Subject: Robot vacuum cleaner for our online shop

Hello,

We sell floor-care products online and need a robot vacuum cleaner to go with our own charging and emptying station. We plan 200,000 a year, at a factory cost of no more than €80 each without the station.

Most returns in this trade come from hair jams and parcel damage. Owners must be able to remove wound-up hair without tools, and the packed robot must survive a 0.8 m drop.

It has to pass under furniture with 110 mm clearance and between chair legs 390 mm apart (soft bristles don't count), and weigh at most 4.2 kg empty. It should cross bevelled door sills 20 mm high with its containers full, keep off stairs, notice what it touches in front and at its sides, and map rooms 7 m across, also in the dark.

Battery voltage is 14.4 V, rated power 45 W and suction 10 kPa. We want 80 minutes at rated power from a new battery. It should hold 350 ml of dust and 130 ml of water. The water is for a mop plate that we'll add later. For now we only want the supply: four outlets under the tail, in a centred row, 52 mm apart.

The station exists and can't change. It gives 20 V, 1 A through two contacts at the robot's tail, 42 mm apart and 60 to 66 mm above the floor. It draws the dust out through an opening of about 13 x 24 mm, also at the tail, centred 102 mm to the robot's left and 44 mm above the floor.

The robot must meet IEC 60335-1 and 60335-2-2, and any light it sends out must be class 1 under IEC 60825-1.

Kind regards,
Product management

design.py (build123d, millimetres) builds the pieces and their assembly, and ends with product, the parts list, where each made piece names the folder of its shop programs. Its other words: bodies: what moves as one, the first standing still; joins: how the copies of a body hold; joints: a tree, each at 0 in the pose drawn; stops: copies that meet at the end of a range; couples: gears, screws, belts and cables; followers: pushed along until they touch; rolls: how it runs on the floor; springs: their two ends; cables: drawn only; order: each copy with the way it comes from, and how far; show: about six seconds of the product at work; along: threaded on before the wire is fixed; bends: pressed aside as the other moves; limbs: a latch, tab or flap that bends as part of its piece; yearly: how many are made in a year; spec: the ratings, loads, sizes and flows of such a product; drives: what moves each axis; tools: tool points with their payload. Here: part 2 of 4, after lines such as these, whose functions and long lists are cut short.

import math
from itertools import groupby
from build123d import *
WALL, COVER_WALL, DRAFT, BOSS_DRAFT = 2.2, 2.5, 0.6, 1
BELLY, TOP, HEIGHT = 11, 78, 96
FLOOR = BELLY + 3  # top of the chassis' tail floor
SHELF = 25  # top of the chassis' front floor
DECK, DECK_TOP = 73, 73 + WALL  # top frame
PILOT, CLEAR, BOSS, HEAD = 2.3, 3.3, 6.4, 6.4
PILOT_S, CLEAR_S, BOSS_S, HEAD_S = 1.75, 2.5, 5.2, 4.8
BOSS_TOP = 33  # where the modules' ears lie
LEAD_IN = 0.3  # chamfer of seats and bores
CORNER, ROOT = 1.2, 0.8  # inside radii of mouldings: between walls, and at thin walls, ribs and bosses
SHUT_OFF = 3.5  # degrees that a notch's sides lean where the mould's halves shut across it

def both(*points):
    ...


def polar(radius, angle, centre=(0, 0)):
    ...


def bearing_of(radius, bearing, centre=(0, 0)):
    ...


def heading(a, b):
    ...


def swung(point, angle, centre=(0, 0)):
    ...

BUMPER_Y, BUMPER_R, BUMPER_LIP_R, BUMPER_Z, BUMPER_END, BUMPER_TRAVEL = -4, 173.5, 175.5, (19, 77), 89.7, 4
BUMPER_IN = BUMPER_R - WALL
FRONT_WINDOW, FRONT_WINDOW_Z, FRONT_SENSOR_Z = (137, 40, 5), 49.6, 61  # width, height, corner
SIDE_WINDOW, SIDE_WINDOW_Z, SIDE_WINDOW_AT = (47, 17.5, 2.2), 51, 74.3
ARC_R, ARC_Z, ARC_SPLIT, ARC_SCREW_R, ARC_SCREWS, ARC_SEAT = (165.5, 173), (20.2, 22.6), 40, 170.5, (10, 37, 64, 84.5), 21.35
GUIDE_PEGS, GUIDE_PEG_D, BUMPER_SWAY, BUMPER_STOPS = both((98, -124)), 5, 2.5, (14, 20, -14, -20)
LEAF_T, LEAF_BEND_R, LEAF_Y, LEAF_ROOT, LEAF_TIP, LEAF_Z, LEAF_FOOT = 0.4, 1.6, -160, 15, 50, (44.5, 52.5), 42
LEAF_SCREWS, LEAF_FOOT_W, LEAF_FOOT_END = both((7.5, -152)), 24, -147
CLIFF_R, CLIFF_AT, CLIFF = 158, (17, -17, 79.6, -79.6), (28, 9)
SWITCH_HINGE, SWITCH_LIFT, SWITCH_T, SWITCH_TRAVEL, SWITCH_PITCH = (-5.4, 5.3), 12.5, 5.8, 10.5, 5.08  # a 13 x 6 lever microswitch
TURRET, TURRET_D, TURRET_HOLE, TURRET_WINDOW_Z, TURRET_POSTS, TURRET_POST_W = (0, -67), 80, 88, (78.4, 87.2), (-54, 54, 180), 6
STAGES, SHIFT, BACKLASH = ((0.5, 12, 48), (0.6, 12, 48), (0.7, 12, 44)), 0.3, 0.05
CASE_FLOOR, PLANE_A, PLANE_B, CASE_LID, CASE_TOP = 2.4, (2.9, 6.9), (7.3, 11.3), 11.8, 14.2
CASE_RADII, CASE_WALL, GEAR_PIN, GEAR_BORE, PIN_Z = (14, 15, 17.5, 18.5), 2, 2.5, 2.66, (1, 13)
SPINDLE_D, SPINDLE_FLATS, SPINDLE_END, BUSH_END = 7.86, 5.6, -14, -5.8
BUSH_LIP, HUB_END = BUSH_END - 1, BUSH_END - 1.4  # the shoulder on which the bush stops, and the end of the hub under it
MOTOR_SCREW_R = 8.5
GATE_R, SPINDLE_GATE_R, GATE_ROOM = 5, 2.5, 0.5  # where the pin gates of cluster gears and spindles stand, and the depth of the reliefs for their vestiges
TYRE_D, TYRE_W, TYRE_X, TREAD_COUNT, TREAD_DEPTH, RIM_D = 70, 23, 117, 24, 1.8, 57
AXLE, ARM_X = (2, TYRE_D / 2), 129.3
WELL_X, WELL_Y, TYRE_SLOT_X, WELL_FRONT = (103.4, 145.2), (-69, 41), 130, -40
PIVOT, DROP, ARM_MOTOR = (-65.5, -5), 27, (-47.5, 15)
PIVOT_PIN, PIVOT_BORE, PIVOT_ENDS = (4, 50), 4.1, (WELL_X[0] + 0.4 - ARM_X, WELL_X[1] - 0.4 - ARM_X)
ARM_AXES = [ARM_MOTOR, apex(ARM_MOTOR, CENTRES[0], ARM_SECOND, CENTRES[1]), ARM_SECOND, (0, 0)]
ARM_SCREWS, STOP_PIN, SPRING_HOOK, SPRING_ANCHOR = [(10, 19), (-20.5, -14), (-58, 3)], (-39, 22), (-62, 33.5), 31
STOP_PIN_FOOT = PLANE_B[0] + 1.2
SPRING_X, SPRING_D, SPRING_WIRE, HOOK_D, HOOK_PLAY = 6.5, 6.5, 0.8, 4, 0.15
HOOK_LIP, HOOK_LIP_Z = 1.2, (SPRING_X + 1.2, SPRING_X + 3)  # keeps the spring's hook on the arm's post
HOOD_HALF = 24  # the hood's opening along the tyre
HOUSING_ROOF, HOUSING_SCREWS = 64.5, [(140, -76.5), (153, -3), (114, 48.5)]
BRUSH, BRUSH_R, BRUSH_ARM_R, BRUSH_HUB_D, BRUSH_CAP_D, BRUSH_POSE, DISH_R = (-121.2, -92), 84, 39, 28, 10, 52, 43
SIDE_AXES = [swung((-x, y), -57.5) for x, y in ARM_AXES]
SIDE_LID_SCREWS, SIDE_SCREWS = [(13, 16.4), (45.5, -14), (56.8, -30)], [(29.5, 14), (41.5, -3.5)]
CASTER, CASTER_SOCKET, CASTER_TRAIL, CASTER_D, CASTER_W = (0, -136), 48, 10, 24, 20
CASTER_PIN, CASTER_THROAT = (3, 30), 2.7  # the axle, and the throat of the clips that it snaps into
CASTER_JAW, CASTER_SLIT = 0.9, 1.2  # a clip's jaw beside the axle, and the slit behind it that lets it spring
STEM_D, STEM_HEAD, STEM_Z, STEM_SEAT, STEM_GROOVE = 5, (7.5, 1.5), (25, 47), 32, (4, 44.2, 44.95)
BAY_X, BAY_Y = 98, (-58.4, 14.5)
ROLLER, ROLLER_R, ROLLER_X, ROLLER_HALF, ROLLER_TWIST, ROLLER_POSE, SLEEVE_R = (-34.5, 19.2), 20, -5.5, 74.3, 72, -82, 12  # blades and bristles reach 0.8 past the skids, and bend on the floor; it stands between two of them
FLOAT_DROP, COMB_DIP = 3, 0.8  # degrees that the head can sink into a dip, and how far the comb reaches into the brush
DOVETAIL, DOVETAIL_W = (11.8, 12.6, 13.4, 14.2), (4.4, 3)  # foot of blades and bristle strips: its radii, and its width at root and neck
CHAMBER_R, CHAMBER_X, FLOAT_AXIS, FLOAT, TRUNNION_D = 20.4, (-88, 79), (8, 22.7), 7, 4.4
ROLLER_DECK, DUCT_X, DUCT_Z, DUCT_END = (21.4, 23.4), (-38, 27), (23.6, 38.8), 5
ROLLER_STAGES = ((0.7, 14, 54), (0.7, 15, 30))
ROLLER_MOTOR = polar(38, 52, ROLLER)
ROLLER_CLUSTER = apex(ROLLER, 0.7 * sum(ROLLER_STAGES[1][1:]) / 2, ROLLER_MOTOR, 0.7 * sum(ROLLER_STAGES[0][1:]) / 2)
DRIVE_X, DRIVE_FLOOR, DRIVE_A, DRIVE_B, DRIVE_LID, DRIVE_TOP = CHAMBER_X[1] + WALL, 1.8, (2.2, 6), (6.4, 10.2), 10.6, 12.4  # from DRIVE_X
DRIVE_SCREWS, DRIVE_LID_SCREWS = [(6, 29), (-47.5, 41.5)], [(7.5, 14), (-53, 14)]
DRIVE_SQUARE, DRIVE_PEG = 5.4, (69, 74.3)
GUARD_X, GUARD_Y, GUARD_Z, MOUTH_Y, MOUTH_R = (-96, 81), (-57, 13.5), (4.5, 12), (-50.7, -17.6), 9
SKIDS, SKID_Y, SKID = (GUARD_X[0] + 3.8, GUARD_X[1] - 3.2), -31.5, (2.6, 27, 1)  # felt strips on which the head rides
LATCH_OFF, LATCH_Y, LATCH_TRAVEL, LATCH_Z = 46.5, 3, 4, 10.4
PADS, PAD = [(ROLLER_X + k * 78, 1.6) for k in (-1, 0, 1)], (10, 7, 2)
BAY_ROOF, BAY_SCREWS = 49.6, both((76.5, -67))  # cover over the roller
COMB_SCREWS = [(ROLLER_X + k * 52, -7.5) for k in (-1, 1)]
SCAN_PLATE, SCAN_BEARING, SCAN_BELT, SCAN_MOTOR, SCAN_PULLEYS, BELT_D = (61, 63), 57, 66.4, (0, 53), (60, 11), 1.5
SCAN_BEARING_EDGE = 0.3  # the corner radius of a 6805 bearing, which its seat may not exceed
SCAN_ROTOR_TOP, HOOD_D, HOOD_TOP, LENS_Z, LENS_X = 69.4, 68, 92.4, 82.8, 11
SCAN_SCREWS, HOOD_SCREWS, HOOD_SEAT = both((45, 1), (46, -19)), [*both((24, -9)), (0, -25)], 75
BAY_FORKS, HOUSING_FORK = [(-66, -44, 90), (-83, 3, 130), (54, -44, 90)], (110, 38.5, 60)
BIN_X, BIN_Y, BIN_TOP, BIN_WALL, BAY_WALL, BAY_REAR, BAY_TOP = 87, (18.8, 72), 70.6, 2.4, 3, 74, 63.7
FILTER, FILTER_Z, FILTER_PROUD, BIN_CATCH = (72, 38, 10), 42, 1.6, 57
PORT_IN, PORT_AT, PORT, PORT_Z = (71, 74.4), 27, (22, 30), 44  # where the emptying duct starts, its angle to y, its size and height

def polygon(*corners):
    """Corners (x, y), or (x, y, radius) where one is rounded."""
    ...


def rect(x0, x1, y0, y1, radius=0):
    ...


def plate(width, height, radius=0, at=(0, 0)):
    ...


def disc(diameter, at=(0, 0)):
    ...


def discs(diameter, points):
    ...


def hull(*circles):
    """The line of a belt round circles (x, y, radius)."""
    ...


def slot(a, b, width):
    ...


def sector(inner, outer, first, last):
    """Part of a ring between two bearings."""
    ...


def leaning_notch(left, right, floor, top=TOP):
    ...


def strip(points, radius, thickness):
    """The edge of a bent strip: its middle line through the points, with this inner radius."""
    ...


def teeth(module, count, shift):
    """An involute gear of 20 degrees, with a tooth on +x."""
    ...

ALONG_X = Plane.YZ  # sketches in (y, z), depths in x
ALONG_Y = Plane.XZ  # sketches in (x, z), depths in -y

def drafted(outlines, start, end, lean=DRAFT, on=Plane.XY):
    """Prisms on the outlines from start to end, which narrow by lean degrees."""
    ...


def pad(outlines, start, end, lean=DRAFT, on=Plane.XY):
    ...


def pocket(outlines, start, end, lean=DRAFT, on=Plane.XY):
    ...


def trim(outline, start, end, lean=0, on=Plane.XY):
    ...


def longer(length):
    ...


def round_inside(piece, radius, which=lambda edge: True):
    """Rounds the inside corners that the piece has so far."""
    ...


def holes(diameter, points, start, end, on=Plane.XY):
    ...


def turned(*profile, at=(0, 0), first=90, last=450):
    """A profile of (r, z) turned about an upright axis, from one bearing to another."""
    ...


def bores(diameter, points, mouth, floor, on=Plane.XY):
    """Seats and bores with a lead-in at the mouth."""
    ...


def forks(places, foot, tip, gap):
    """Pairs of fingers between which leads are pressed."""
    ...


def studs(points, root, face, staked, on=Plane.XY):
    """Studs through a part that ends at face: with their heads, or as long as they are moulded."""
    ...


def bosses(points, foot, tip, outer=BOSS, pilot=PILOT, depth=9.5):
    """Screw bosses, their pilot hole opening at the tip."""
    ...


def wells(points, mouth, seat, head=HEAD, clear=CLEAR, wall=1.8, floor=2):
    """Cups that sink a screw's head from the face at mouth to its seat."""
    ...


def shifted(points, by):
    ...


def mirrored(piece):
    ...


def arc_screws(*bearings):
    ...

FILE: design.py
def window(size, z, sensor_z, staked):
    """A pane flush with the bumper, with a weld flange at each end and two studs for an obstacle sensor; it faces -y."""
    width, height, corner = size
    shell = lambda outer, inner: turned((inner + 0.2, 25), (outer + 0.25, 25), (outer - 0.3, 77), (inner - 0.25, 77), first=-40, last=40)
    sag = BUMPER_R - math.sqrt(BUMPER_R**2 - width**2 / 4)
    with BuildPart() as pane:
        add(shell(BUMPER_R, BUMPER_IN - 0.1))
        trim(plate(width - sag / 40, height - sag / 40, corner, (0, z)), BUMPER_R - sag - 3, BUMPER_R + 1, DRAFT, ALONG_Y)
        flanges = drafted([plate(6, height - 2 * corner - 2, 1, (s * width / 2, z)) for s in (1, -1)], 140, BUMPER_R, 0, ALONG_Y)
        add([flange & shell(BUMPER_IN - 0.07, BUMPER_IN - 1.4) for flange in flanges])
        pad(discs(3, both((7, sensor_z))), BUMPER_IN + 0.5, BUMPER_IN - 3, on=ALONG_Y)
        studs(both((7, sensor_z)), BUMPER_IN - 3, BUMPER_IN - 5.5, staked, ALONG_Y)
    return pane.part


def make_front_window(staked=True):
    return window(FRONT_WINDOW, FRONT_WINDOW_Z, FRONT_SENSOR_Z, staked)


def make_side_window(staked=True):
    return window(SIDE_WINDOW, SIDE_WINDOW_Z, SIDE_WINDOW_Z, staked)


def bumper_arc(first, last, screws, reliefs, guides=()):
    """A strip under the bumper that hooks between the chassis and the bottom cover."""
    with BuildPart() as arc:
        with BuildSketch(mode=Mode.PRIVATE) as plan:
            add(sector(*ARC_R, first, last))
            add([sector(160, 168, at - 6, at + 6) for at in reliefs], mode=Mode.SUBTRACT)  # clear the cliff sensors
            for x, y in guides:  # a V centres the bumper, and turns a knock from the side into a stroke that trips the switches
                corners = [(x, y - 0.15), *[(x + s * BUMPER_SWAY, y - BUMPER_TRAVEL - 0.2) for s in (1, -1)]]
                add(rect(x - 9, x + 9, -170, y + 7, 3) & disc(2 * ARC_R[0] + 2))
                add(hull(*[(*at, GUIDE_PEG_D / 2 + 0.15) for at in corners]), mode=Mode.SUBTRACT)
        pad(plan.sketch, *ARC_Z, 0)
        pocket([slot(bearing_of(ARC_SCREW_R, b), bearing_of(ARC_R[1] + 2, b), HEAD_S) for b in screws], ARC_Z[0], ARC_SEAT, 0)
        holes(CLEAR_S, arc_screws(*screws), *ARC_Z)
    return arc.part


def make_middle_arc():
    return bumper_arc(-ARC_SPLIT + 0.75, ARC_SPLIT - 0.75, [s * b for b in ARC_SCREWS[:2] for s in (1, -1)], CLIFF_AT[:2], shifted(GUIDE_PEGS, (0, -BUMPER_Y)))


def make_left_arc():
    return bumper_arc(ARC_SPLIT + 0.75, BUMPER_END - 0.3, ARC_SCREWS[2:], [CLIFF_AT[2] - 2.5])


def make_right_arc():
    return mirrored(make_left_arc())


def leaf_tip():
    return LEAF_TIP, BUMPER_Y - math.sqrt((BUMPER_IN - 0.3) ** 2 - LEAF_TIP**2)


def make_bumper_spring():
    tip, middle = leaf_tip(), LEAF_FOOT + LEAF_T / 2
    with BuildPart() as spring:
        pad(strip([(-tip[0], tip[1]), (-LEAF_ROOT, LEAF_Y), (LEAF_ROOT, LEAF_Y), tip], LEAF_BEND_R, LEAF_T), *LEAF_Z, 0)
        pad(strip([(LEAF_FOOT_END, middle), (LEAF_Y, middle), (LEAF_Y, LEAF_Z[0] + 1)], LEAF_BEND_R, LEAF_T), -LEAF_FOOT_W / 2, LEAF_FOOT_W / 2, 0, ALONG_X)
        holes(CLEAR_S, LEAF_SCREWS, LEAF_FOOT, LEAF_FOOT + LEAF_T)
    return spring.part


# ---------------------------------------------------------------- gear set and gear cases; z runs from the case's back face
def wheel_teeth(stage):
    return teeth(stage[0], stage[2], -SHIFT)


def pinion_teeth(stage):
    return teeth(stage[0], stage[1], SHIFT)


def web(stage, hub, face, floor):
    """Thins a gear between its hub and its rim."""
    pocket(disc(stage[0] * (stage[2] - 3) - 3.4) - disc(hub), face, floor, 3)


def gate_pad(floor, hub_face):
    """Carries the pin gate on the web, off the hub's face that runs on the case."""
    pad(disc(2.4, (GATE_R, 0)), floor, hub_face, 3)


def gate_relief(axis, face, way):
    """A ring in the case, in which the gate's vestige runs free."""
    pocket(disc(2 * GATE_R + 3.4, axis) - disc(2 * GATE_R - 3.4, axis), face, face + way * GATE_ROOM, 10)


def make_pinion():
    with BuildPart() as gear:
        pad(pinion_teeth(STAGES[0]), PLANE_A[0] - 0.2, PLANE_A[1] + 0.2, 0)
        bores(1.96, [(0, 0)], PLANE_A[0] - 0.2, CASE_LID)  # pressed on a 2 mm motor shaft, to a gauge
        bores(1.96, [(0, 0)], PLANE_A[1] + 0.2, 0)
    return gear.part


def make_first_gear():
    with BuildPart() as gear:
        pad(wheel_teeth(STAGES[0]), *PLANE_A, 0)
        pad(pinion_teeth(STAGES[1]), PLANE_A[1], CASE_LID - 0.2, 0)
        web(STAGES[0], 6, PLANE_A[0], PLANE_A[0] + 1.8)
        pad(disc(5.2), PLANE_A[0], CASE_FLOOR + 0.1, 0)
        gate_pad(PLANE_A[0] + 1.8, CASE_FLOOR + 0.1)
        bores(GEAR_BORE, [(0, 0)], CASE_FLOOR + 0.1, CASE_LID)
    return gear.part

def make_second_gear():
    with BuildPart() as gear:
        pad(wheel_teeth(STAGES[1]), *PLANE_B, 0)
        pad(pinion_teeth(STAGES[2]), PLANE_B[0], CASE_FLOOR + 0.1, 0)
        web(STAGES[1], 6.4, PLANE_B[1], PLANE_B[1] - 1.8)
        pad(disc(5.2), PLANE_B[1], CASE_LID - 0.2, 0)
        gate_pad(PLANE_B[1] - 1.8, CASE_LID - 0.2)
        bores(GEAR_BORE, [(0, 0)], CASE_FLOOR + 0.1, CASE_LID)
    return gear.part


def spindle_end(play=0.0):
    """The two flats that drive a wheel or the side brush."""
    return disc(SPINDLE_D - 0.3 + play) & plate(SPINDLE_FLATS + play, 2 * SPINDLE_D)


def spindle_gate_room():
    """Clears the gate's vestige on the spindle's end, whichever way round the flats go in"""
    return slot((0, -SPINDLE_GATE_R), (0, SPINDLE_GATE_R), 2)


def make_output_gear():
    with BuildPart() as gear:
        pad(wheel_teeth(STAGES[2]), *PLANE_A, 0)
        web(STAGES[2], 8.4, PLANE_A[1], PLANE_A[1] - 1.8)
        pad(disc(10.5), PLANE_A[0], CASE_FLOOR, 0)
        pad(disc(SPINDLE_D), CASE_FLOOR, HUB_END + 0.2)
        pad(spindle_end(), HUB_END + 0.2, SPINDLE_END)
        pad(disc(7.5), PLANE_A[1], CASE_TOP - 0.3)
        chamfer(gear.faces().sort_by(Axis.Z)[-1].edges(), LEAD_IN)
        pocket(disc(4.2), CASE_TOP, SPINDLE_END + 8.5)
        holes(PILOT, [(0, 0)], SPINDLE_END, 0)
    return gear.part


def case_outline(axes, inset=0.0):
    return hull(*[(*at, radius - inset) for at, radius in zip(axes, CASE_RADII)])


def case_ears(axes, screws, width):
    nearest = lambda at: min(zip(axes, CASE_RADII), key=lambda c: math.dist(at, c[0]) - c[1])[0]
    return [slot(at, polar(7, heading(at, nearest(at)), at), width) for at in screws]


def motor_turn(axes):
    """A motor's screws stand across the line to the first gear."""
    return heading(axes[0], axes[1]) + 90


def motor_screws(axes, radius=MOTOR_SCREW_R):
    return [polar(side * radius, motor_turn(axes), axes[0]) for side in (1, -1)]


def gear_tray(case, axes, screws):
    """The floor, walls and boss of a gear case."""
    pad([case_outline(axes), *case_ears(axes, screws, BOSS_S)], 0, CASE_LID)
    pocket(case_outline(axes, CASE_WALL), CASE_LID, CASE_FLOOR)
    add(turned((0, 0), (8, 0), (7.9, BUSH_LIP), (0, BUSH_LIP)))
    round_inside(case, CASE_WALL / 2)


def tray_seats(axes, screws):
    """The holes of a gear case."""
    add(turned((0, BUSH_LIP), (4.7, BUSH_LIP), (4.7, BUSH_END), (5.95, BUSH_END), (5.95, CASE_FLOOR - 0.4), (6.3, CASE_FLOOR), (0, CASE_FLOOR)), mode=Mode.SUBTRACT)  # seat of an 8 x 12 x 8 bush
    bores(GEAR_PIN - 0.02, axes[1:3], CASE_FLOOR, PIN_Z[0])
    gate_relief(axes[1], CASE_FLOOR, -1)
    pocket(discs(2.6, screws), 0, CASE_LID - 6)
    holes(PILOT_S, screws, 0, CASE_LID)


def gear_lid(axes, screws):
    """The features of a gear case's lid."""
    pad([case_outline(axes), *case_ears(axes, screws, BOSS_S)], CASE_LID, CASE_TOP, 0)
    pad(disc(11), CASE_TOP, CASE_TOP + 1.1, 10)
    for end, other in ((0, 3), (3, 0)):  # a lip at each end enters the case before the pins meet the lid
        radius, way = CASE_RADII[end] - CASE_WALL - 0.1, heading(axes[other], axes[end]) + 90
        add(turned((radius - 1.5, CASE_LID), (radius, CASE_LID), (radius - 0.03, CASE_LID - 2), (radius - 0.6, CASE_LID - 2.8), (radius - 1.4, CASE_LID - 2.8), at=axes[end], first=way - 45, last=way + 45))
    bores(7.55, axes[3:], CASE_LID, CASE_TOP - 0.1)
    bores(GEAR_PIN - 0.02, axes[1:3], CASE_LID, PIN_Z[1] + 0.1)
    gate_relief(axes[2], CASE_LID, 1)
    pocket(discs(BOSS_S + 1, screws), CASE_TOP, CASE_TOP - 0.9, 0)
    holes(CLEAR_S, screws, CASE_LID, CASE_TOP)


def motor_seat(axes, start, end, boss=6.3, radius=MOTOR_SCREW_R):
    holes(boss, axes[:1], start, end)
    holes(2.8, motor_screws(axes, radius), start, end)


# ---------------------------------------------------------------- wheel modules
def make_left_arm():
    inboard, outboard = PIVOT_ENDS
    with BuildPart() as arm:
        gear_tray(arm, ARM_AXES, ARM_SCREWS)
        pad(hull((*PIVOT, 4.4), (*SPRING_HOOK, 3.5), (*ARM_MOTOR, 10)), 0, CASE_FLOOR, 0)
        pad(slot(PIVOT, ARM_SCREWS[2], 2.4), CASE_FLOOR, CASE_LID - 1)
        pad(slot(PIVOT, SPRING_HOOK, 2), CASE_FLOOR, SPRING_X - 2, 0)
        pad(disc(HOOK_D, SPRING_HOOK), CASE_FLOOR, HOOK_LIP_Z[0])
        pad(disc(HOOK_D, polar(HOOK_LIP, 180, SPRING_HOOK)), *HOOK_LIP_Z)
        pad(disc(8.2, PIVOT), CASE_FLOOR, outboard)
        pad(disc(8.2, PIVOT), 0, inboard)
        tray_seats(ARM_AXES, ARM_SCREWS)
        motor_seat(ARM_AXES, 0, CASE_FLOOR)
        bores(PIVOT_BORE, [PIVOT], outboard, inboard)
    return arm.part


def make_left_arm_cover():
    with BuildPart() as cover:
        gear_lid(ARM_AXES, ARM_SCREWS)
        pad(disc(7, STOP_PIN), CASE_LID, PLANE_B[0])
        bores(3.96, [STOP_PIN], CASE_TOP, STOP_PIN_FOOT)
    return cover.part


def make_right_arm():
    return mirrored(make_left_arm())


def make_right_arm_cover():
    return mirrored(make_left_arm_cover())


def on_side(point, drop=0):
    """(y, z) of a point of the arm, when the wheel has dropped by this angle."""
    return shifted([swung(point, -drop, PIVOT)], AXLE)[0]


def drop_switch_seat():
    """(y, z) and turn of the switch whose lever the stop pin presses at the end of the drop."""
    pin = on_side(STOP_PIN, DROP)
    way = heading(on_side(PIVOT), pin) - 90
    return polar(3.6, way - 90, polar(8.25, way, pin)), way + 90


def stop_track():
    """The stop pin's slot, which ends the travel both ways."""
    with BuildSketch() as track:
        with BuildLine() as path:
            CenterArc(on_side(PIVOT), math.dist(PIVOT, STOP_PIN), heading(PIVOT, STOP_PIN) - 0.3, 0.6 - DROP)
        SlotArc(path.line.edge(), 4.4)
    return track.face()


def make_left_wheel_housing(staked=True):
    (inboard, outboard), (front, rear), top = WELL_X, WELL_Y, HOUSING_ROOF + 2
    motor, dropped, (switch, turn) = on_side(ARM_MOTOR), on_side(ARM_MOTOR, DROP), drop_switch_seat()
    spring, pivot = ARM_X + SPRING_X, on_side(PIVOT)
    with BuildPart() as housing:
        for end in (SHELF, top):
            pad(rect(inboard - WALL, outboard + WALL, front - WALL, rear + WALL, 3.2), BOSS_TOP, end)
        for end in (SHELF, BOSS_TOP + WALL):  # lengthen the pivot pin's seats
            pad(plate(PIVOT_PIN[1], 7.6, 0, ((inboard + outboard) / 2, pivot[0])), BOSS_TOP, end)
        pad([slot(at, to, 8) for at, to in zip(HOUSING_SCREWS, ((140, front), (outboard, -3), (114, rear)))], BOSS_TOP, BOSS_TOP + WALL, 0)
        pad(rect(inboard - 1.4, ARM_X + 2.4, AXLE[0] - HOOD_HALF - 2, AXLE[0] + HOOD_HALF + 2, 3), top, DECK - 0.2)  # hood round the tyre; the frame's deck closes it, 3 over the tread
        forks([HOUSING_FORK], top, DECK - 0.2, 2.8)
        pad(disc(HOOK_D, (spring, AXLE[0] + SPRING_ANCHOR)), top, DECK - 0.2)  # the frame's deck keeps the spring's hook on this post
        pocket(rect(inboard, outboard, front, rear, 1), SHELF, HOUSING_ROOF)
        pocket(rect(inboard + 0.5, ARM_X + 0.8, AXLE[0] - HOOD_HALF, AXLE[0] + HOOD_HALF, 1), HOUSING_ROOF, DECK)
        pocket([rect(spring - 4, spring + 4.4, -60, AXLE[0] + SPRING_ANCHOR - 2.1), rect(ARM_X - 0.5, spring + 4.4, front + 2, -35)], HOUSING_ROOF, top, 0)
        pocket(hull((*motor, 13), (*dropped, 13), (motor[0], 0, 13.6), (dropped[0], 0, 13.6)), inboard - 4, inboard + 0.6, 0, ALONG_X)
        bores(3.96, [pivot], (inboard + outboard + PIVOT_PIN[1]) / 2, inboard - 5, ALONG_X)  # the pin is pressed in until it is flush
        pocket(stop_track(), outboard - 1, outboard + 3, 0, ALONG_X)
        studs([polar(s * 3.25, turn, switch) for s in (1, -1)], outboard + 1, outboard + WALL + SWITCH_T, staked, ALONG_X)
        holes(CLEAR, HOUSING_SCREWS, BOSS_TOP, BOSS_TOP + WALL)
    return housing.part


def make_right_wheel_housing(staked=True):
    return mirrored(make_left_wheel_housing(staked))


WHEEL_Z = TYRE_X - TYRE_W / 2 - ARM_X, TYRE_X + TYRE_W / 2 - ARM_X
WHEEL_WEB = SPINDLE_END - 2


def rim_line():
    return [(RIM_D / 2 - 0.15, WHEEL_Z[0]), (RIM_D / 2, WHEEL_WEB + 1), (RIM_D / 2 - 0.2, WHEEL_Z[1])]


def make_wheel():
    inner = RIM_D / 2 - 2.4
    with BuildPart() as wheel:
        add(turned(*rim_line(), (inner + 0.2, WHEEL_Z[1]), (inner, SPINDLE_END), (0, SPINDLE_END), (0, WHEEL_WEB), (inner, WHEEL_WEB), (inner + 0.2, WHEEL_Z[0])))
        pad(disc(12), SPINDLE_END, HUB_END)
        pad(disc(21) - disc(17), SPINDLE_END, WHEEL_Z[1] - 0.2)  # labyrinth round the bush's boss
        round_inside(wheel, 1)
        pad([Rot(0, 0, 60 * k) * rect(10, inner + 1, -0.8, 0.8) for k in range(6)], SPINDLE_END, -5)
        pocket(spindle_end(0.1), HUB_END + 0.2, SPINDLE_END)
        pocket(spindle_gate_room(), SPINDLE_END, SPINDLE_END - GATE_ROOM, 0)
        holes(CLEAR, [(0, 0)], WHEEL_WEB, SPINDLE_END)
    return wheel.part


def make_tyre():
    radius, (inboard, outboard), pitch = TYRE_D / 2, WHEEL_Z, 360 / TREAD_COUNT
    middle = (inboard + outboard) / 2
    groove = polygon((radius - TREAD_DEPTH, -1.3), (radius + 1, -1.7), (radius + 1, 4.4), (radius - TREAD_DEPTH, 0.9))
    with BuildPart() as tyre:
        add(turned(*rim_line(), (radius - 1.2, outboard), (radius - 0.15, outboard - 1.2), (radius, middle), (radius - 0.15, inboard + 1.2), (radius - 1.2, inboard)))
        for row, edge in enumerate(WHEEL_Z):
            pocket([Rot(0, 0, pitch * (k + row / 2)) * groove for k in range(TREAD_COUNT)], edge, middle + (0.1 if row else -0.1))
    return tyre.part


def coil(outer, wire, length):
    with BuildPart() as spring:
        pad(disc(outer) - disc(outer - 2 * wire), 0, length, 0)
    return spring.part


WHEEL_SPRING_L = SPRING_ANCHOR - SPRING_HOOK[0] - HOOK_D - 2 * HOOK_PLAY


def make_wheel_spring():
    return coil(SPRING_D, SPRING_WIRE, WHEEL_SPRING_L)


# ---------------------------------------------------------------- side brush
def make_side_gear_case():
    with BuildPart() as case:
        gear_tray(case, SIDE_AXES, SIDE_LID_SCREWS)
        pad([ear - case_outline(SIDE_AXES, CASE_WALL / 2) for ear in case_ears(SIDE_AXES, SIDE_SCREWS, 7.6)], BOSS_TOP - SHELF, BOSS_TOP - SHELF + WALL, 0)
        tray_seats(SIDE_AXES, SIDE_LID_SCREWS)
        holes(CLEAR, SIDE_SCREWS, 0, CASE_LID)
    return case.part


def make_side_gear_lid():
    with BuildPart() as lid:
        gear_lid(SIDE_AXES, SIDE_LID_SCREWS)
        motor_seat(SIDE_AXES, CASE_LID, CASE_TOP)
    return lid.part


BRUSH_SEAT = SHELF + SPINDLE_END


def make_tuft():
    """Nylon bristles along +x, rooted in the end of an arm."""
    root, strands = BRUSH_ARM_R - 7, 5
    tips = [-3.9 + 7.8 * k / strands for k in range(strands + 1)]
    fringe = [p for a, b in zip(tips, tips[1:]) for p in ((BRUSH_R, a + 0.15), (BRUSH_R, b - 0.15), (BRUSH_ARM_R + 12, b * 0.55))][:-1]
    with BuildPart() as tuft:
        pad(polygon((root, -1.3), (BRUSH_ARM_R, -1.3), (BRUSH_ARM_R + 0.4, -1.8), *fringe, (BRUSH_ARM_R + 0.4, 1.8), (BRUSH_ARM_R, 1.3), (root, 1.3)), 0, 10, 0)
        trim(polygon((root, 5.7), (BRUSH_ARM_R, 4.8), (56, 1.6, 60), (BRUSH_R + 1, 0.1), (BRUSH_R + 1, 2.1), (56, 3.4, 60), (BRUSH_ARM_R, 6), (root, 6.9)), -5, 5, 0, ALONG_Y)
    return tuft.part


def make_brush_hub():
    """Of polyurethane rubber: its arms fold against a wall."""
    radius, nose, rim = BRUSH_HUB_D / 2, 6.2, 16.6
    arm = polygon((10, 7.5), (BRUSH_ARM_R, 3.8), (BRUSH_ARM_R, 7), (12.8, 10.4), (10, 8.4))
    with BuildPart() as hub:
        add(turned((radius - 0.1, rim), (radius, 10), (radius - 0.7, 8, 2.5), (5.8, nose), (4.3, nose), (4.25, BRUSH_SEAT - 2), (0, BRUSH_SEAT - 2), (0, BRUSH_SEAT), (5.9, BRUSH_SEAT), (6, 8.4), (radius - 2.1, 10, 1.5), (radius - 1.9, rim)))
        add([Rot(0, 0, 120 * k) * drafted(arm, -2.5, 2.5, 0, ALONG_Y)[0] for k in range(3)])
        pad(disc(11.4), BRUSH_SEAT, SHELF + HUB_END)
        pocket(spindle_end(0.1), SHELF + HUB_END + 0.2, BRUSH_SEAT)
        pocket(spindle_gate_room(), BRUSH_SEAT, BRUSH_SEAT - GATE_ROOM, 0)
        holes(CLEAR, [(0, 0)], 0, BRUSH_SEAT)
        add([Rot(0, 0, 120 * k) * make_tuft() for k in range(3)], mode=Mode.SUBTRACT)
    return hub.part


def make_brush_cap():
    with BuildPart() as cap:
        add(turned((0, 5), (BRUSH_CAP_D / 2 - 0.5, 5), (BRUSH_CAP_D / 2, 5.4), (BRUSH_CAP_D / 2, 6.2), (4.52, 6.2), (4.48, 8.2), (4, 8.7), (3.1, 8.7), (3.05, 6.2), (0, 6.2)))  # a soft plug, squeezed by a seventh
    return cap.part


# ---------------------------------------------------------------- caster, round its swivel
def make_caster_fork():
    radius, low, rim, roof, half = CASTER_SOCKET / 2 - 1.6, 7.5, STEM_SEAT - 1, STEM_Z[0], CASTER_W / 2 + 0.5
    dome = lambda inset: turned((0, low + inset), (radius - 0.3 - inset, low + inset, 12 - inset), (radius - inset, rim), (0, rim), first=0, last=360)
    room = lambda grow: polygon((-half - grow, 30), (-half - grow, -5 - grow, 6 + grow), (half + grow, -5 - grow, 6 + grow), (half + grow, 30))
    clip = CASTER_PIN[0] + 2 * CASTER_JAW
    with BuildPart() as fork:
        add(dome(0) - dome(2))
        add([block & dome(1) for block in drafted(room(2.2), low, roof + 2) + drafted(plate(60, 11, 0, (0, CASTER_TRAIL)), low, CASTER_D / 2 + 4.6)])
        pad(disc(9.6), roof + 2, STEM_SEAT - 0.1)
        pocket(room(0), low, roof)
        pocket(Pos(0, CASTER_TRAIL) * (plate(CASTER_PIN[1] + 0.6, clip + 2 * CASTER_SLIT) - plate(2 * (half + 2.2), clip)), low, CASTER_D / 2 + 2.6)
        # the axle snaps into two clips, so that the roller pulls out for cleaning
        flank = [(CASTER_THROAT / 2 + 0.7, -5), (CASTER_THROAT / 2, -1.2), (CASTER_THROAT / 2, 0)]
        keyhole = disc(CASTER_PIN[0] + 0.02) + polygon(*flank, *handed(-1, flank[::-1]))
        pocket(Pos(CASTER_TRAIL, CASTER_D / 2) * keyhole, -half - 3, half + 3, 0, ALONG_X)
        holes(STEM_D - 0.06, [(0, 0)], roof, STEM_SEAT)
    return fork.part


def make_caster_roller():
    radius, half = CASTER_D / 2, CASTER_W / 2
    with BuildPart() as roller:
        with BuildSketch(Plane.XZ):
            with BuildLine():
                ThreePointArc((radius - 1.6, -half), (radius, 0), (radius - 1.6, half))
                Polyline((radius - 1.6, half), (1.66, half), (1.57, 2), (1.57, -2), (1.66, -half), (radius - 1.6, -half))
            make_face()
        revolve(axis=Axis.Z)
        for side in (1, -1):
            pocket(disc(CASTER_D - 6.4) - disc(6.6), side * half, side * 1.2)
    return roller.part


def make_caster_stem():
    (low, high), (head, thick), (groove, under, over), radius = STEM_Z, STEM_HEAD, STEM_GROOVE, STEM_D / 2
    with BuildPart() as stem:
        add(turned((0, low - thick), (head / 2, low - thick), (head / 2, low), (radius, low), (radius, under), (groove / 2, under), (groove / 2, over), (radius, over), (radius, high - 0.4), (radius - 0.4, high), (0, high)))
    return stem.part


# ---------------------------------------------------------------- roller module
def chamber(radius):
    return hull((*ROLLER, radius), (ROLLER[0], -20, radius + 0.4))


def duct_bore(grow=0.0):
    return rect(DUCT_X[0] - grow, DUCT_X[1] + grow, DUCT_Z[0] - grow, DUCT_Z[1] + grow, 2 + grow)


GUARD_HOOKS = (CHAMBER_X[0] + 4.4, CHAMBER_X[1] - 4.4)  # x of the guard's two front hooks


def latch_places():
    """Each latch opens along its own +x, toward the middle."""
    return [Pos(ROLLER_X - LATCH_OFF, LATCH_Y), Pos(ROLLER_X + LATCH_OFF, LATCH_Y) * Rot(0, 0, 180)]


def catch_window():
    """The room over a catch's ledge, which opens through the deck."""
    return drafted(rect(-24, -16.9, -4, 4), LATCH_Z - 0.1, ROLLER_DECK[1], -SHUT_OFF)[0]


def bellows_notch(floor):
    return leaning_notch(DUCT_X[0] - 6, DUCT_X[1] + 6, floor)


def make_roller_housing():
    (left, right), (under, deck), foot, rear = CHAMBER_X, ROLLER_DECK, GUARD_Z[1], GUARD_Y[1]
    outer, (pivot_y, pivot_z) = CHAMBER_R + WALL, FLOAT_AXIS
    stop_y = ROLLER[0] - 8.5
    stop_z = pivot_z + (BAY_ROOF - pivot_z - (pivot_y - stop_y) * math.sin(math.radians(FLOAT))) / math.cos(math.radians(FLOAT))
    lug_y = BAY_Y[0] - 4
    lug_z = pivot_z + (SHELF - pivot_z + (pivot_y - lug_y) * math.sin(math.radians(FLOAT_DROP))) / math.cos(math.radians(FLOAT_DROP))
    with BuildPart() as room:
        pad([chamber(CHAMBER_R), polygon((-20, 0), (rear - 1.9, 0), (rear - 2.2, under), (-20, under))], -100, 100, 0, ALONG_X)
        trim(rect(left, right, -70, 30), foot - 1, 50, DRAFT)
        fillet([edge for edge in room.edges() if (edge @ 0.5).Z > under + 1 and abs((edge % 0.5).X) < 0.5 or edge.length > 100 and (edge @ 0.5).Y > 0 and (edge @ 0.5).Z > foot], WALL / 2)
    with BuildPart() as housing:
        pad([chamber(outer), polygon((-20, 0), (rear + 0.1, 0), (rear - 0.2, deck), (-20, deck))], -100, DRIVE_X, 0, ALONG_X)
        trim(rect(left - WALL, 100, -70, 30), foot, 50, DRAFT)
        round_inside(housing, 1.5, longer(30))
        pad(rect(DUCT_X[0] - 2.3, DUCT_X[1] + 2.3, ROLLER[0], DUCT_END + 0.2), deck, DUCT_Z[1] + 2.1)
        round_inside(housing, WALL / 2)
        # bosses for the gear case and the comb
        add([boss for y, z in DRIVE_SCREWS for boss in drafted(hull((y, z, BOSS / 2), (y, z - 9, BOSS / 2 + 0.1)) & rect(-70, 30, deck - 1, 60), DRIVE_X - 7.5, DRIVE_X, 0, ALONG_X)])
        bosses(COMB_SCREWS, deck, deck + 4, BOSS_S, PILOT_S, 6)
        # lugs meet the chassis when the housing sinks, and a rib meets the bay's cover when it floats up
        lugs = [(left + 1.5, left + 7.5), (right - 6.5, right - 0.5)]
        pad([rect(a, b, lug_y, ROLLER[0] - 15) for a, b in lugs], lug_z, lug_z + WALL, 0)
        pad([rect(a + 0.1, b - 0.1, GUARD_Y[0] - 0.4, ROLLER[0] - 15) for a, b in lugs], lug_z, ROLLER[1] + 1)
        pad(rect(-22, -14, stop_y, stop_y + 1.6), stop_z, 38.8, -DRAFT)
        # trunnion
        pad(rect(-WELL_X[0] + 2.7, left, pivot_y - 4.5, pivot_y + 4.5), under, deck, 0)
        pad(disc(TRUNNION_D, FLOAT_AXIS), -WELL_X[0] + 0.2, left - 1, 0, ALONG_X)
        add(room.part, mode=Mode.SUBTRACT)
        pocket(duct_bore(), -DUCT_END - 0.3, -ROLLER[0], DRAFT, ALONG_Y)
        add(drafted(rect(-60, 60, DUCT_END, 20), 17, 45, -DRAFT)[0] & drafted(bellows_notch(17), 0, -30, 0, ALONG_Y)[0], mode=Mode.SUBTRACT)
        holes(PILOT, DRIVE_SCREWS, DRIVE_X - 7.6, DRIVE_X, ALONG_X)
        pocket(plate(2.6, 2.6, 0, (DRIVE_X - 4.7, DRIVE_SCREWS[0][0])), under, DRIVE_SCREWS[0][1] - 3)
        # seats of the gear case's boss and of the end block, windows for the guard's hooks
        pocket(chamber(10.1), right - 1, DRIVE_X, 0, ALONG_X)
        pocket(chamber(12.7), left - 3, left + 1, 0, ALONG_X)
        pocket([plate(4.8, 3.4, 0, (x, 17.8)) for x in GUARD_HOOKS], -GUARD_Y[0] + 1, -GUARD_Y[0] - 3, 0, ALONG_Y)
        # catches for the latches
        for place in latch_places():
            catch = polygon((-27.2, under), (-26.6, LATCH_Z - 2.4), (-18.8, LATCH_Z - 2.4), (-17, LATCH_Z - 0.9), (-17, under))
            add(place * (drafted(catch, -5, 5, 0, ALONG_Y)[0] & drafted(plate(70, 8), under, 0)[0]))
            add(place * catch_window(), mode=Mode.SUBTRACT)
    return housing.part


def make_bay_cover():
    """Keeps the roller's dust from the boards, and holds the bellows down."""
    (front, rear), top, edge = BAY_Y, BAY_ROOF + COVER_WALL, CHAMBER_X[0] - 5.6
    ears = [slot((x, y), (x, front + 3), 8.6) for x, y in BAY_SCREWS]
    plan = polygon((edge, front + 0.2), (81, front + 0.2), (81, -53), (72, -51), (72, -28), (35, -28), (35, rear - 0.3), (edge, rear - 0.3))
    with BuildPart() as cover:
        pad(rect(edge, 81, front + 0.2, rear + 2.5), BAY_ROOF, top, 0)
        pad(rect(-78, 70, front + 0.2, front + 2.6), BAY_ROOF, 34)
        gate = rect(DUCT_X[0] - 2.9, DUCT_X[1] + 2.9, rear + 0.1, rear + 2.5)
        pad(gate, BAY_ROOF, DUCT_Z[1] + 2.9)
        pad(gate, top, BAY_TOP)
        round_inside(cover, CORNER, longer(30))
        trim(plan + rect(DUCT_X[0] - 2.9, DUCT_X[1] + 2.9, rear - 2, rear + 2.5), 0, TOP)
        pad(ears, BAY_ROOF, top, 0)
        forks(BAY_FORKS, top, top + 12, 2.8)
        motor, notch = shifted([SCAN_MOTOR, (15, SCAN_MOTOR[1])], TURRET)
        pocket([disc(26, motor), slot(motor, notch, 4.5)], BAY_ROOF, top, 0)  # the scanner's motor, and its lead
        holes(CLEAR, BAY_SCREWS, BAY_ROOF, top)
    return cover.part


def drive_outline(inset=0.0):
    (front, rear), low = GUARD_Y, GUARD_Z[0] + 4.5
    corners = [(front + 4, 14), (front + 9.5, low), (rear - 6.5, low), (rear - 4, 12.5), (rear - 5.5, 31), (front + 4, 30)]
    return hull(*[(*at, 4 - inset) for at in corners], (*DRIVE_SCREWS[1], 5.9 - inset), (*ROLLER_MOTOR, 15 - inset), (*ROLLER_CLUSTER, 22.2 - inset))


DRIVE_AXES, DRIVE_SEAT = [ROLLER_MOTOR, ROLLER_CLUSTER, ROLLER], DRIVE_LID - 1


def make_roller_gear_case():
    with BuildPart() as case:
        pad(drive_outline(), DRIVE_LID, 0)
        pocket(drive_outline(1.7), DRIVE_LID, DRIVE_FLOOR)
        round_inside(case, ROOT)
        add(turned((0, 0), (10, 0), (9.9, -4.4), (0, -4.4), at=ROLLER))
        add(turned((0, -4.4), (6.8, -4.4), (6.8, -3.4), (8.04, -3.4), (8.04, DRIVE_FLOOR - 0.4), (8.3, DRIVE_FLOOR), (0, DRIVE_FLOOR), at=ROLLER), mode=Mode.SUBTRACT)  # a 688 bearing is bonded in this seat
        pad(discs(6, motor_screws(DRIVE_AXES, 8)), DRIVE_FLOOR, CASE_FLOOR, 0)
        motor_seat(DRIVE_AXES, 0, CASE_FLOOR, 10.1, 8)
        bores(GEAR_PIN - 0.02, [ROLLER_CLUSTER], DRIVE_FLOOR, PIN_Z[0] - 0.2)
        pad([disc(BOSS + 0.6, DRIVE_SCREWS[0]), disc(BOSS + 2.6, DRIVE_SCREWS[1])], DRIVE_FLOOR, DRIVE_SEAT - 2)
        pocket(discs(HEAD + 3, DRIVE_SCREWS), DRIVE_SEAT - 2, DRIVE_LID, 0)
        holes(CLEAR, DRIVE_SCREWS, 0, DRIVE_LID)
        bosses(DRIVE_LID_SCREWS, DRIVE_FLOOR, DRIVE_LID, BOSS_S + 0.6, PILOT_S, 8.8)
    return case.part


def make_roller_gear_cover():
    shoulder = WELL_X[0] - 2.7 - DRIVE_X
    with BuildPart() as cover:
        pad(drive_outline(), DRIVE_LID, DRIVE_TOP, 0)
        pad(rect(GUARD_Y[0] + 11, GUARD_Y[1] - 8, GUARD_Z[0] + 0.6, GUARD_Z[0] + 2.6), DRIVE_TOP, DRIVE_TOP + 1.9, 0)  # skid
        pad(discs(HEAD + 2.6, DRIVE_SCREWS), DRIVE_TOP, DRIVE_SEAT - 2, 0)
        pocket(discs(HEAD - 0.3, DRIVE_SCREWS), DRIVE_TOP, DRIVE_SEAT, 0)
        holes(CLEAR, DRIVE_SCREWS, 0, DRIVE_TOP)
        holes(CLEAR_S, DRIVE_LID_SCREWS, 0, DRIVE_TOP)
        pad(disc(6, ROLLER_CLUSTER), DRIVE_TOP, PIN_Z[1] + 1, 10)
        bores(GEAR_PIN - 0.02, [ROLLER_CLUSTER], DRIVE_LID, PIN_Z[1] - 0.1)
        gate_relief(ROLLER_CLUSTER, DRIVE_LID, 1)
        holes(3, [ROLLER_MOTOR], 0, DRIVE_TOP)
        pad(disc(7, FLOAT_AXIS), DRIVE_TOP, shoulder)
        pad(disc(TRUNNION_D, FLOAT_AXIS), shoulder, shoulder + 2.5, 0)
        pocket(disc(3.2, FLOAT_AXIS), DRIVE_LID, shoulder - 1.8)
    return cover.part


def make_roller_pinion():
    with BuildPart() as gear:
        pad(pinion_teeth(ROLLER_STAGES[0]), DRIVE_B[0] - 0.2, DRIVE_B[1] + 0.1, 0)
        bores(2.26, [(0, 0)], DRIVE_B[0] - 0.2, DRIVE_LID)  # pressed on a 2.3 mm motor shaft
    return gear.part


def make_roller_cluster_gear():
    with BuildPart() as gear:
        pad(wheel_teeth(ROLLER_STAGES[0]), *DRIVE_B, 0)
        pad(pinion_teeth(ROLLER_STAGES[1]), DRIVE_B[0], DRIVE_FLOOR + 0.1, 0)
        web(ROLLER_STAGES[0], 6.4, DRIVE_B[1], DRIVE_B[1] - 1.6)
        pad(disc(5.2), DRIVE_B[1], DRIVE_LID - 0.15, 0)
        gate_pad(DRIVE_B[1] - 1.6, DRIVE_LID - 0.15)
        bores(GEAR_BORE, [(0, 0)], DRIVE_FLOOR + 0.1, DRIVE_LID)
    return gear.part


def make_roller_drive_gear():
    with BuildPart() as gear:
        pad(wheel_teeth(ROLLER_STAGES[1]), *DRIVE_A, 0)
        web(ROLLER_STAGES[1], 8.4, DRIVE_A[1], DRIVE_A[1] - 1.6)
        pad(disc(10), DRIVE_A[0], DRIVE_FLOOR - 0.2, 0)
        pad(disc(8.09), DRIVE_FLOOR - 0.2, -3.4, 0)  # pressed into a 688 bearing
        pad(plate(DRIVE_SQUARE, DRIVE_SQUARE, 0.6), -3.4, DRIVE_PEG[0] - DRIVE_X)
        pocket(disc(4), DRIVE_A[1], -1.8)
        holes(2, [(0, 0)], 0, DRIVE_PEG[0] - DRIVE_X + 1.5)
    return gear.part


# the roller's own z runs along its axis, from its middle toward the drive
CORE_END, CORE_R = CHAMBER_X[0] + 3 - ROLLER_X, (10.7, 9.2)


def core_form(inset, end):
    return turned((0, CORE_END), (CORE_R[0] - inset, CORE_END), (CORE_R[1] - inset, end), (0, end))


def make_roller_core():
    tip = DRIVE_PEG[1] - ROLLER_X
    with BuildPart() as core:
        add(core_form(0, ROLLER_HALF) - core_form(2, ROLLER_HALF - 2))
        pad(disc(11.4), ROLLER_HALF, tip)
        pocket(plate(DRIVE_SQUARE + 0.2, DRIVE_SQUARE + 0.2, 0.5), tip, ROLLER_HALF)
        pocket(disc(3), ROLLER_HALF, ROLLER_HALF - GATE_ROOM, 0)  # clears the gate's vestige on the peg
    return core.part


def vee(section):
    """A section twisted from the roller's middle to both ends, the same way round, so that it meets in a V."""
    half = Solid.extrude_linear_with_rotation(section, (0, 0, 0), (0, 0, ROLLER_HALF), ROLLER_TWIST)
    return [half, half.mirror(Plane.XY)]


def radial(inner, outer, root, tip):
    """The section of a vane along +x."""
    return polygon((inner, -root / 2), (outer, -tip / 2), (outer, tip / 2), (inner, root / 2))


def dovetail(play=0.0):
    """The foot of a blade or bristle strip along +x; with play, its groove."""
    (floor, heel, neck, top), (wide, narrow) = DOVETAIL, DOVETAIL_W
    flank = [(floor - play, wide / 2 + play), (heel + play, wide / 2 + play), (neck + play, narrow / 2 + play), (top + 10 * play, narrow / 2 + play)]
    return polygon(*[(r, -half) for r, half in flank], *flank[::-1])

def make_roller_sleeve():
    """Four dovetail grooves hold the blades and bristle strips; their V keeps them from sliding along."""
    ribs = [Rot(0, 0, at) * radial(SLEEVE_R - 1, 15.8, 2.4, 1.4) for at in (-44, 136)]
    rails = [Rot(0, 0, 90 * k) * radial(SLEEVE_R - 1.5, DOVETAIL[3], 8.6, 6.2) for k in range(4)]
    grooves = [Rot(0, 0, 90 * k) * dovetail(0.03) for k in range(4)]
    with BuildPart() as sleeve:
        add(vee((Rot(0, 0, -44) * disc(2 * SLEEVE_R) + ribs + rails - grooves).face()))
        add(core_form(0, ROLLER_HALF), mode=Mode.SUBTRACT)
    return sleeve.part


def make_roller_blade():
    half = ROLLER_HALF
    with BuildPart() as blade:
        add(vee((dovetail() + radial(DOVETAIL[2], ROLLER_R, 1.6, 1)).face()))
        add([turned((ROLLER_R + 0.5, s * (half - 8)), (ROLLER_R - 4, s * (half + 1)), (ROLLER_R + 0.5, s * (half + 1)), first=270, last=630) for s in (1, -1)], mode=Mode.SUBTRACT)
    return blade.part


def make_bristle_strip():
    """Nylon tufts that lean 45 degrees toward the middle, on a backing strip."""
    pitch, foot = 3.1, DOVETAIL[2]
    reach = ROLLER_R - foot - 0.75
    tuft = lambda s: Solid.make_cone(0.75, 1.05, reach * math.sqrt(2), Plane((foot, 0, 0), z_dir=(1, 0, -s)))
    with BuildPart() as bristles:
        add(vee(dovetail()))
        add([Pos(0, 0, s * z) * Rot(0, 0, ROLLER_TWIST * z / ROLLER_HALF) * tuft(s) for z in (7.2 + k * pitch for k in range(22)) for s in (1, -1)])
    return bristles.part


def make_roller_cap():
    bore = CORE_R[0] - 2
    with BuildPart() as cap:
        add(turned((1.48, CORE_END - 2), (bore + 1.9, CORE_END - 2), (bore + 1.9, CORE_END), (bore + 0.045, CORE_END), (bore - 0.015, CORE_END + 6),
                   (bore - 0.5, CORE_END + 6.6), (bore - 1.6, CORE_END + 6.6), (bore - 1.8, CORE_END), (3.5, CORE_END), (3.4, CORE_END + 6), (1.48, CORE_END + 6)))
    return cap.part


BLOCK_END = CORE_END - 7


def make_end_block():
    outline = lambda inset: hull((0, 0, 12.6 - inset), (-8.5, GUARD_Z[0] + 6.1 - ROLLER[1], 4 - inset), (8.5, GUARD_Z[0] + 6.1 - ROLLER[1], 4 - inset))
    with BuildPart() as block:
        pad(outline(0), BLOCK_END + 6.2, BLOCK_END)
        fillet(block.faces().sort_by(Axis.Z)[0].edges(), ROOT)  # clears the guard's inside corner
        pocket(outline(1.6), BLOCK_END + 6.2, BLOCK_END + 1.8)  # the rim shrouds the cap against hair
        pad(disc(9.6), BLOCK_END + 1.8, BLOCK_END + 4.6, 0)
        round_inside(block, ROOT)
        holes(5.91, [(0, 0)], BLOCK_END + 0.9, BLOCK_END + 5)  # seat of a 3 x 6 x 4 bush
        holes(4, [(0, 0)], BLOCK_END, BLOCK_END + 1)
    return block.part


def make_comb():
    count, pitch, root, tip = 27, 5, -11.4, ROLLER[0] + ROLLER_R - COMB_DIP
    xs = [ROLLER_X + (k - (count - 1) / 2) * pitch for k in range(count)]
    with BuildPart() as comb:
        pad(polygon((xs[0] - 2.5, -4.2), (xs[0] - 2.5, root), *[p for x in xs for p in ((x - 1.8, root), (x - 0.45, tip), (x + 0.45, tip), (x + 1.8, root))], (xs[-1] + 2.5, root), (xs[-1] + 2.5, -4.2)), ROLLER_DECK[0] - 2, ROLLER_DECK[0], 0)
        holes(CLEAR_S, COMB_SCREWS, 0, ROLLER_DECK[0])
    return comb.part


BELLOWS_WALL = 1.3  # square to its axis, so the folds are thinner
BELLOWS_FOLDS = ((DUCT_END - 2.2, -BELLOWS_WALL), (DUCT_END + 0.6, -BELLOWS_WALL), (DUCT_END + 3.4, 1.8), (DUCT_END + 6.2, -0.8), (DUCT_END + 8.6, 1.7), (BAY_Y[1] + BAY_WALL - 0.2, 1.7))  # y and swell


def bellows_form(grow):
    return Solid.make_loft([(ALONG_Y.offset(-y) * duct_bore(swell + grow)).outer_wire() for y, swell in BELLOWS_FOLDS], ruled=True)


def make_bellows():
    with BuildPart() as bellows:
        add(bellows_form(BELLOWS_WALL))
        add(bellows_form(0), mode=Mode.SUBTRACT)
    return bellows.part


LATCH_POST, LATCH_END, LATCH_SPRING, LATCH_SPIGOT = 17.5, 23, (4, 0.4, 14), (2.9, 9)


def make_guard():
    (left, right), (front, rear), (low, high) = GUARD_X, GUARD_Y, GUARD_Z
    floor, mouth_x = low + 2, (ROLLER_X - ROLLER_HALF - 1.7, ROLLER_X + ROLLER_HALF + 1.7)
    with BuildPart() as hollow:
        pad(polygon((front + 2, high + 1), (front + 2.1, high - 1.4), (front + 7, floor), (rear - 4.7, floor), (rear - 2.2, floor + 2.3), (rear - 2.1, high + 1)), -100, 100, 0, ALONG_X)
        trim(rect(ROLLER_X + BLOCK_END - 0.2, right - 2, -70, 30), high + 1, low, DRAFT)
        fillet([edge for edge in hollow.edges().filter_by(Axis.X) if (edge @ 0.5).Z < high], CORNER)
        fillet([edge for edge in hollow.edges() if (edge @ 0.5).Z < high and edge.length < 100], ROOT)
    with BuildPart() as guard:
        pad(polygon((front, high), (front + 0.1, high - 2.4), (front + 6.2, low), (rear - 4, low), (rear - 0.1, low + 3.5), (rear, high)), -100, 100, 0, ALONG_X)
        trim(rect(left, right, -70, 30, 2), high, 0, DRAFT)
        add(hollow.part, mode=Mode.SUBTRACT)
        pocket(polygon((mouth_x[0], MOUTH_Y[1]), (mouth_x[0], MOUTH_Y[0], MOUTH_R), (mouth_x[1], MOUTH_Y[0], MOUTH_R), (mouth_x[1], MOUTH_Y[1])), 0, high, 0)
        pocket(disc(20.6, ROLLER), right - 5, right, 0, ALONG_X)
        pad(rect(*mouth_x, MOUTH_Y[1], MOUTH_Y[1] + 1.6), floor, floor + 1.3, 0)  # backs the lip
        pad(rect(CHAMBER_X[0] + 0.6, CHAMBER_X[1] - 1.4, -13.9, -12), floor, ROLLER_DECK[0] - 2.2)  # rear wall of the chamber
        round_inside(guard, ROOT, longer(160))
        width, length, felt = SKID
        runner = polygon((front + 6, low + 0.9), (SKID_Y - length / 2, felt), (SKID_Y + length / 2, felt), (SKID_Y + length / 2 + 4, low + 0.9))
        for x in SKIDS:
            add(drafted(runner, x - width, x + width, 0, ALONG_X)[0] & drafted(plate(width, 100, 0, (x, SKID_Y)), felt, high, -DRAFT)[0])
        for x in GUARD_HOOKS:
            hook = drafted(polygon((front + 1.3, high), (front + 1.3, high - 2), (front + 4, high - 4), (front + 3.6, 19), (front + 2.4, 19),
                                   (front + 1.3, 16.8), (front + 1.3, 16.2), (front + 2.3, 16.2), (front + 2.3, high)), x - 3, x + 3, 0, ALONG_X)[0]
            add(hook & drafted(plate(4.1, 20, 0, (x, front)), low, 20)[0])
            pad(rect(x - 2, x + 2, rear - 4, rear - 2.1), floor + 0.5, high + 2.5)  # a lug inside the rear wall keeps the hook engaged
        for place in latch_places():
            pad(place * plate(27, 17.4, 2), floor, LATCH_Z - 0.1)
            pocket(place * plate(23.2, 13.6, 0.6), low, LATCH_Z - 2)
            pocket(place * rect(-2.3, 6.3 + LATCH_TRAVEL, -5.2, 5.2), low, high, 0)
            pocket(place * polygon((13.6, -1.3), (15.8, 0), (13.6, 1.3)), low, low + 0.4, 0)  # the way to open
            bosses([(place * Pos(LATCH_POST, 0)).position.to_tuple()[:2]], floor, LATCH_Z + 2.2, BOSS_S, PILOT_S, 7)
            seat = LATCH_END + LATCH_SPRING[2]
            pad(place * rect(seat - 0.05, seat + 1.8, -4, 4), floor, LATCH_Z + 3.4)  # the spring's seat and trough
            pad([place * rect(seat - 8, seat + 0.5, s * 2.3, s * 3.8) for s in (1, -1)], floor, LATCH_Z + 2.6)
            pad(place * rect(seat - 8, seat + 0.5, -0.7, 0.7), floor, LATCH_Z - 1.1)
    return guard.part


def make_latch():
    low, high = LATCH_Z, LATCH_Z + 2
    with BuildPart() as latch:
        pad(rect(-12, LATCH_END, -6.2, 6.2, 1), low, high, 0)
        pad(polygon((-20, low), (-11, low), (-11, high), (-18.6, high), (-20, low + 0.9)), -3.6, 3.6, 0, ALONG_Y)  # bolt
        pad(rect(LATCH_END - 1.6, LATCH_END, -2.6, 2.6), low - 1.2, high + 1.2, 0)
        pad(disc(LATCH_SPIGOT[0], (0, low + 1)), LATCH_END, LATCH_END + LATCH_SPIGOT[1], 2, ALONG_X)  # keeps the spring
        pad(polygon((-2, low), (-1.8, GUARD_Z[0] + 0.6, 2.6), (5.8, GUARD_Z[0] + 0.6, 2.6), (6, low)), -4.9, 4.9, 0, ALONG_Y)  # knob
        pocket(rect(0, 4, -3, 3), high, GUARD_Z[0] + 2.6)
        pocket(slot((LATCH_POST - 0.15, 0), (LATCH_POST - LATCH_TRAVEL + 0.15, 0), BOSS_S + 0.34), low, high, 0)
    return latch.part


def make_latch_spring():
    return coil(*LATCH_SPRING)


def flat(outline, thickness):
    """A piece cut from sheet."""
    with BuildPart() as piece:
        pad(outline, 0, thickness, 0)
    return piece.part


def make_guard_lip():
    return flat(plate(2 * ROLLER_HALF + 2, 6, 0.6), 1)


def make_skid_felt():
    return flat(plate(*SKID[:2], 0.6), SKID[2])


def make_guard_pad():
    return flat(plate(*PAD[:2], 0.6), PAD[2])


# ---------------------------------------------------------------- scanner, round the turret's axis
SCAN_TEETH, SCAN_TEETH_R = 15, 23.7


def make_scanner_base():
    (low, high), seat = SCAN_PLATE, SCAN_BEARING
    outline = lambda inset: hull((0, 0, TURRET_D / 2 - 2 - inset), (*SCAN_MOTOR, 14 - inset))
    with BuildPart() as base:
        pad([outline(0), *[slot((x / 2, y / 2), (x, y), 8) for x, y in SCAN_SCREWS]], low, high, 0)
        pad((outline(0.2) - outline(1.7)) & rect(-40, 40, 27, 80), high, SCAN_BELT + 1.6)  # keeps the leads off the belt
        round_inside(base, ROOT, lambda edge: edge.length > 20 and outline(1).distance_to(tuple(edge @ 0.5)[:2]) < 0.1)
        add(turned((0, seat - 2.4), (20.4, seat - 2.4), (20.5, high - 1), (20.4, seat + 7), (0, seat + 7)))
        round_inside(base, ROOT, lambda edge: edge.is_closed and (edge @ 0.5).Z < high - 1)
        add(turned((0, seat - 0.8), (16.9, seat - 0.8), (17, seat), (18.54, seat, SCAN_BEARING_EDGE), (18.62, seat + 6.6), (18.9, seat + 7), (0, seat + 7)), mode=Mode.SUBTRACT)  # a shielded 6805 bearing is bonded in this seat
        pad([sector(SCAN_TEETH_R - 0.6, SCAN_TEETH_R + 0.6, 360 * k / SCAN_TEETH, 360 * k / SCAN_TEETH + (12 if k else 7)) for k in range(SCAN_TEETH)], high, high + 2.4, 0)  # a short tooth marks the nose
        holes(6.1, [SCAN_MOTOR], low, high)
        holes(2.2, shifted(both((MOTOR_SCREW_R, 0)), SCAN_MOTOR), low, high)
        holes(CLEAR_S, SCAN_SCREWS, low, high)
        pocket(slot((0, 0), (0, -24), 4), seat - 3, seat, 0)  # the link board's tongue
    return base.part


def belt_groove(diameter):
    root, flange = diameter / 2 - BELT_D / 2, diameter / 2 + 0.7
    return [(flange, SCAN_BELT - 2.2), (flange, SCAN_BELT - 1.2), (root, SCAN_BELT - 0.5), (root, SCAN_BELT + 0.5), (flange, SCAN_BELT + 1.2)]


def make_scanner_rotor():
    top, seat, rim = SCAN_ROTOR_TOP, SCAN_BEARING, SCAN_PULLEYS[0] / 2 - 2.6
    under = SCAN_BELT + 1.2
    with BuildPart() as rotor:
        add(turned((2, top), (2, under), (10.4, under, ROOT), (10.6, seat + 0.3), (12.2, seat + 0.3), (12.41, seat + 0.8), (12.47, seat + 7), (13.8, seat + 7),
                   (13.9, under, ROOT), (rim - 0.1, under, ROOT), (rim, SCAN_BELT - 2.2), *belt_groove(SCAN_PULLEYS[0]), (HOOD_D / 2, under), (HOOD_D / 2, top)))
        bosses(HOOD_SCREWS, top, HOOD_SEAT, BOSS_S, PILOT_S, 6)
        pad(discs(1.9, both((15, 8))), top, top + 3, 0)  # pegs for the range module
        pocket(plate(6, 4, 0, (SCAN_TEETH_R, 0)), under, top, 0)
    return rotor.part


def make_scanner_hood():
    radius = HOOD_D / 2
    with BuildPart() as hood:
        add(turned((0, HOOD_TOP), (radius - 0.3, HOOD_TOP, 1.5), (radius, SCAN_ROTOR_TOP), (radius - 1.7, SCAN_ROTOR_TOP), (radius - 2, HOOD_TOP - 1.7), (0, HOOD_TOP - 1.7), first=0, last=360))
        wells(HOOD_SCREWS, HOOD_TOP, HOOD_SEAT + 1.8, HEAD_S, CLEAR_S, 1.5, 1.8)
        round_inside(hood, ROOT, longer(20))
        holes(9, both((LENS_X, LENS_Z)), -24, -radius, ALONG_Y)
    return hood.part


def make_scanner_pulley():
    groove = belt_groove(SCAN_PULLEYS[1])
    with BuildPart() as pulley:
        add(turned((0.98, SCAN_BELT - 2.2), *groove, (groove[0][0], SCAN_BELT + 2.2), (0.98, SCAN_BELT + 2.2)))
    return pulley.part


# ---------------------------------------------------------------- bin and blower
def bin_plan(inset=0.0, least=0.6):
    return rect(-BIN_X + inset, BIN_X - inset, BIN_Y[0] + inset, BIN_Y[1] - inset, max(2.6 - inset, least))


BIN_SWELL = (BIN_TOP - FLOOR) * math.tan(math.radians(DRAFT))
BIN_TAB_Y, BIN_PORT = sum(BIN_Y) / 2 - 12, (14, 21)
INLET_FLAP, PORT_FLAP = 0.5, 1.2


def bin_back():
    """The bin's rear face; its own y is the height over the floor, and its z points into the bin."""
    return Pos(0, BIN_Y[1], FLOOR) * Rot(90 - DRAFT, 0, 0) * Pos(0, -FLOOR)


def bin_front():
    """The bin's front face; its own y is the height over the floor, and its z points out of the bin."""
    return Pos(0, BIN_Y[0], FLOOR) * Rot(90 + DRAFT, 0, 0) * Pos(0, -FLOOR)


def bin_windows():
    """For the filter and the emptying port."""
    return [plate(*FILTER[:2], 1, (0, FILTER_Z)), plate(*BIN_PORT, 2, (PORT_IN[0] + 1, PORT_Z))]
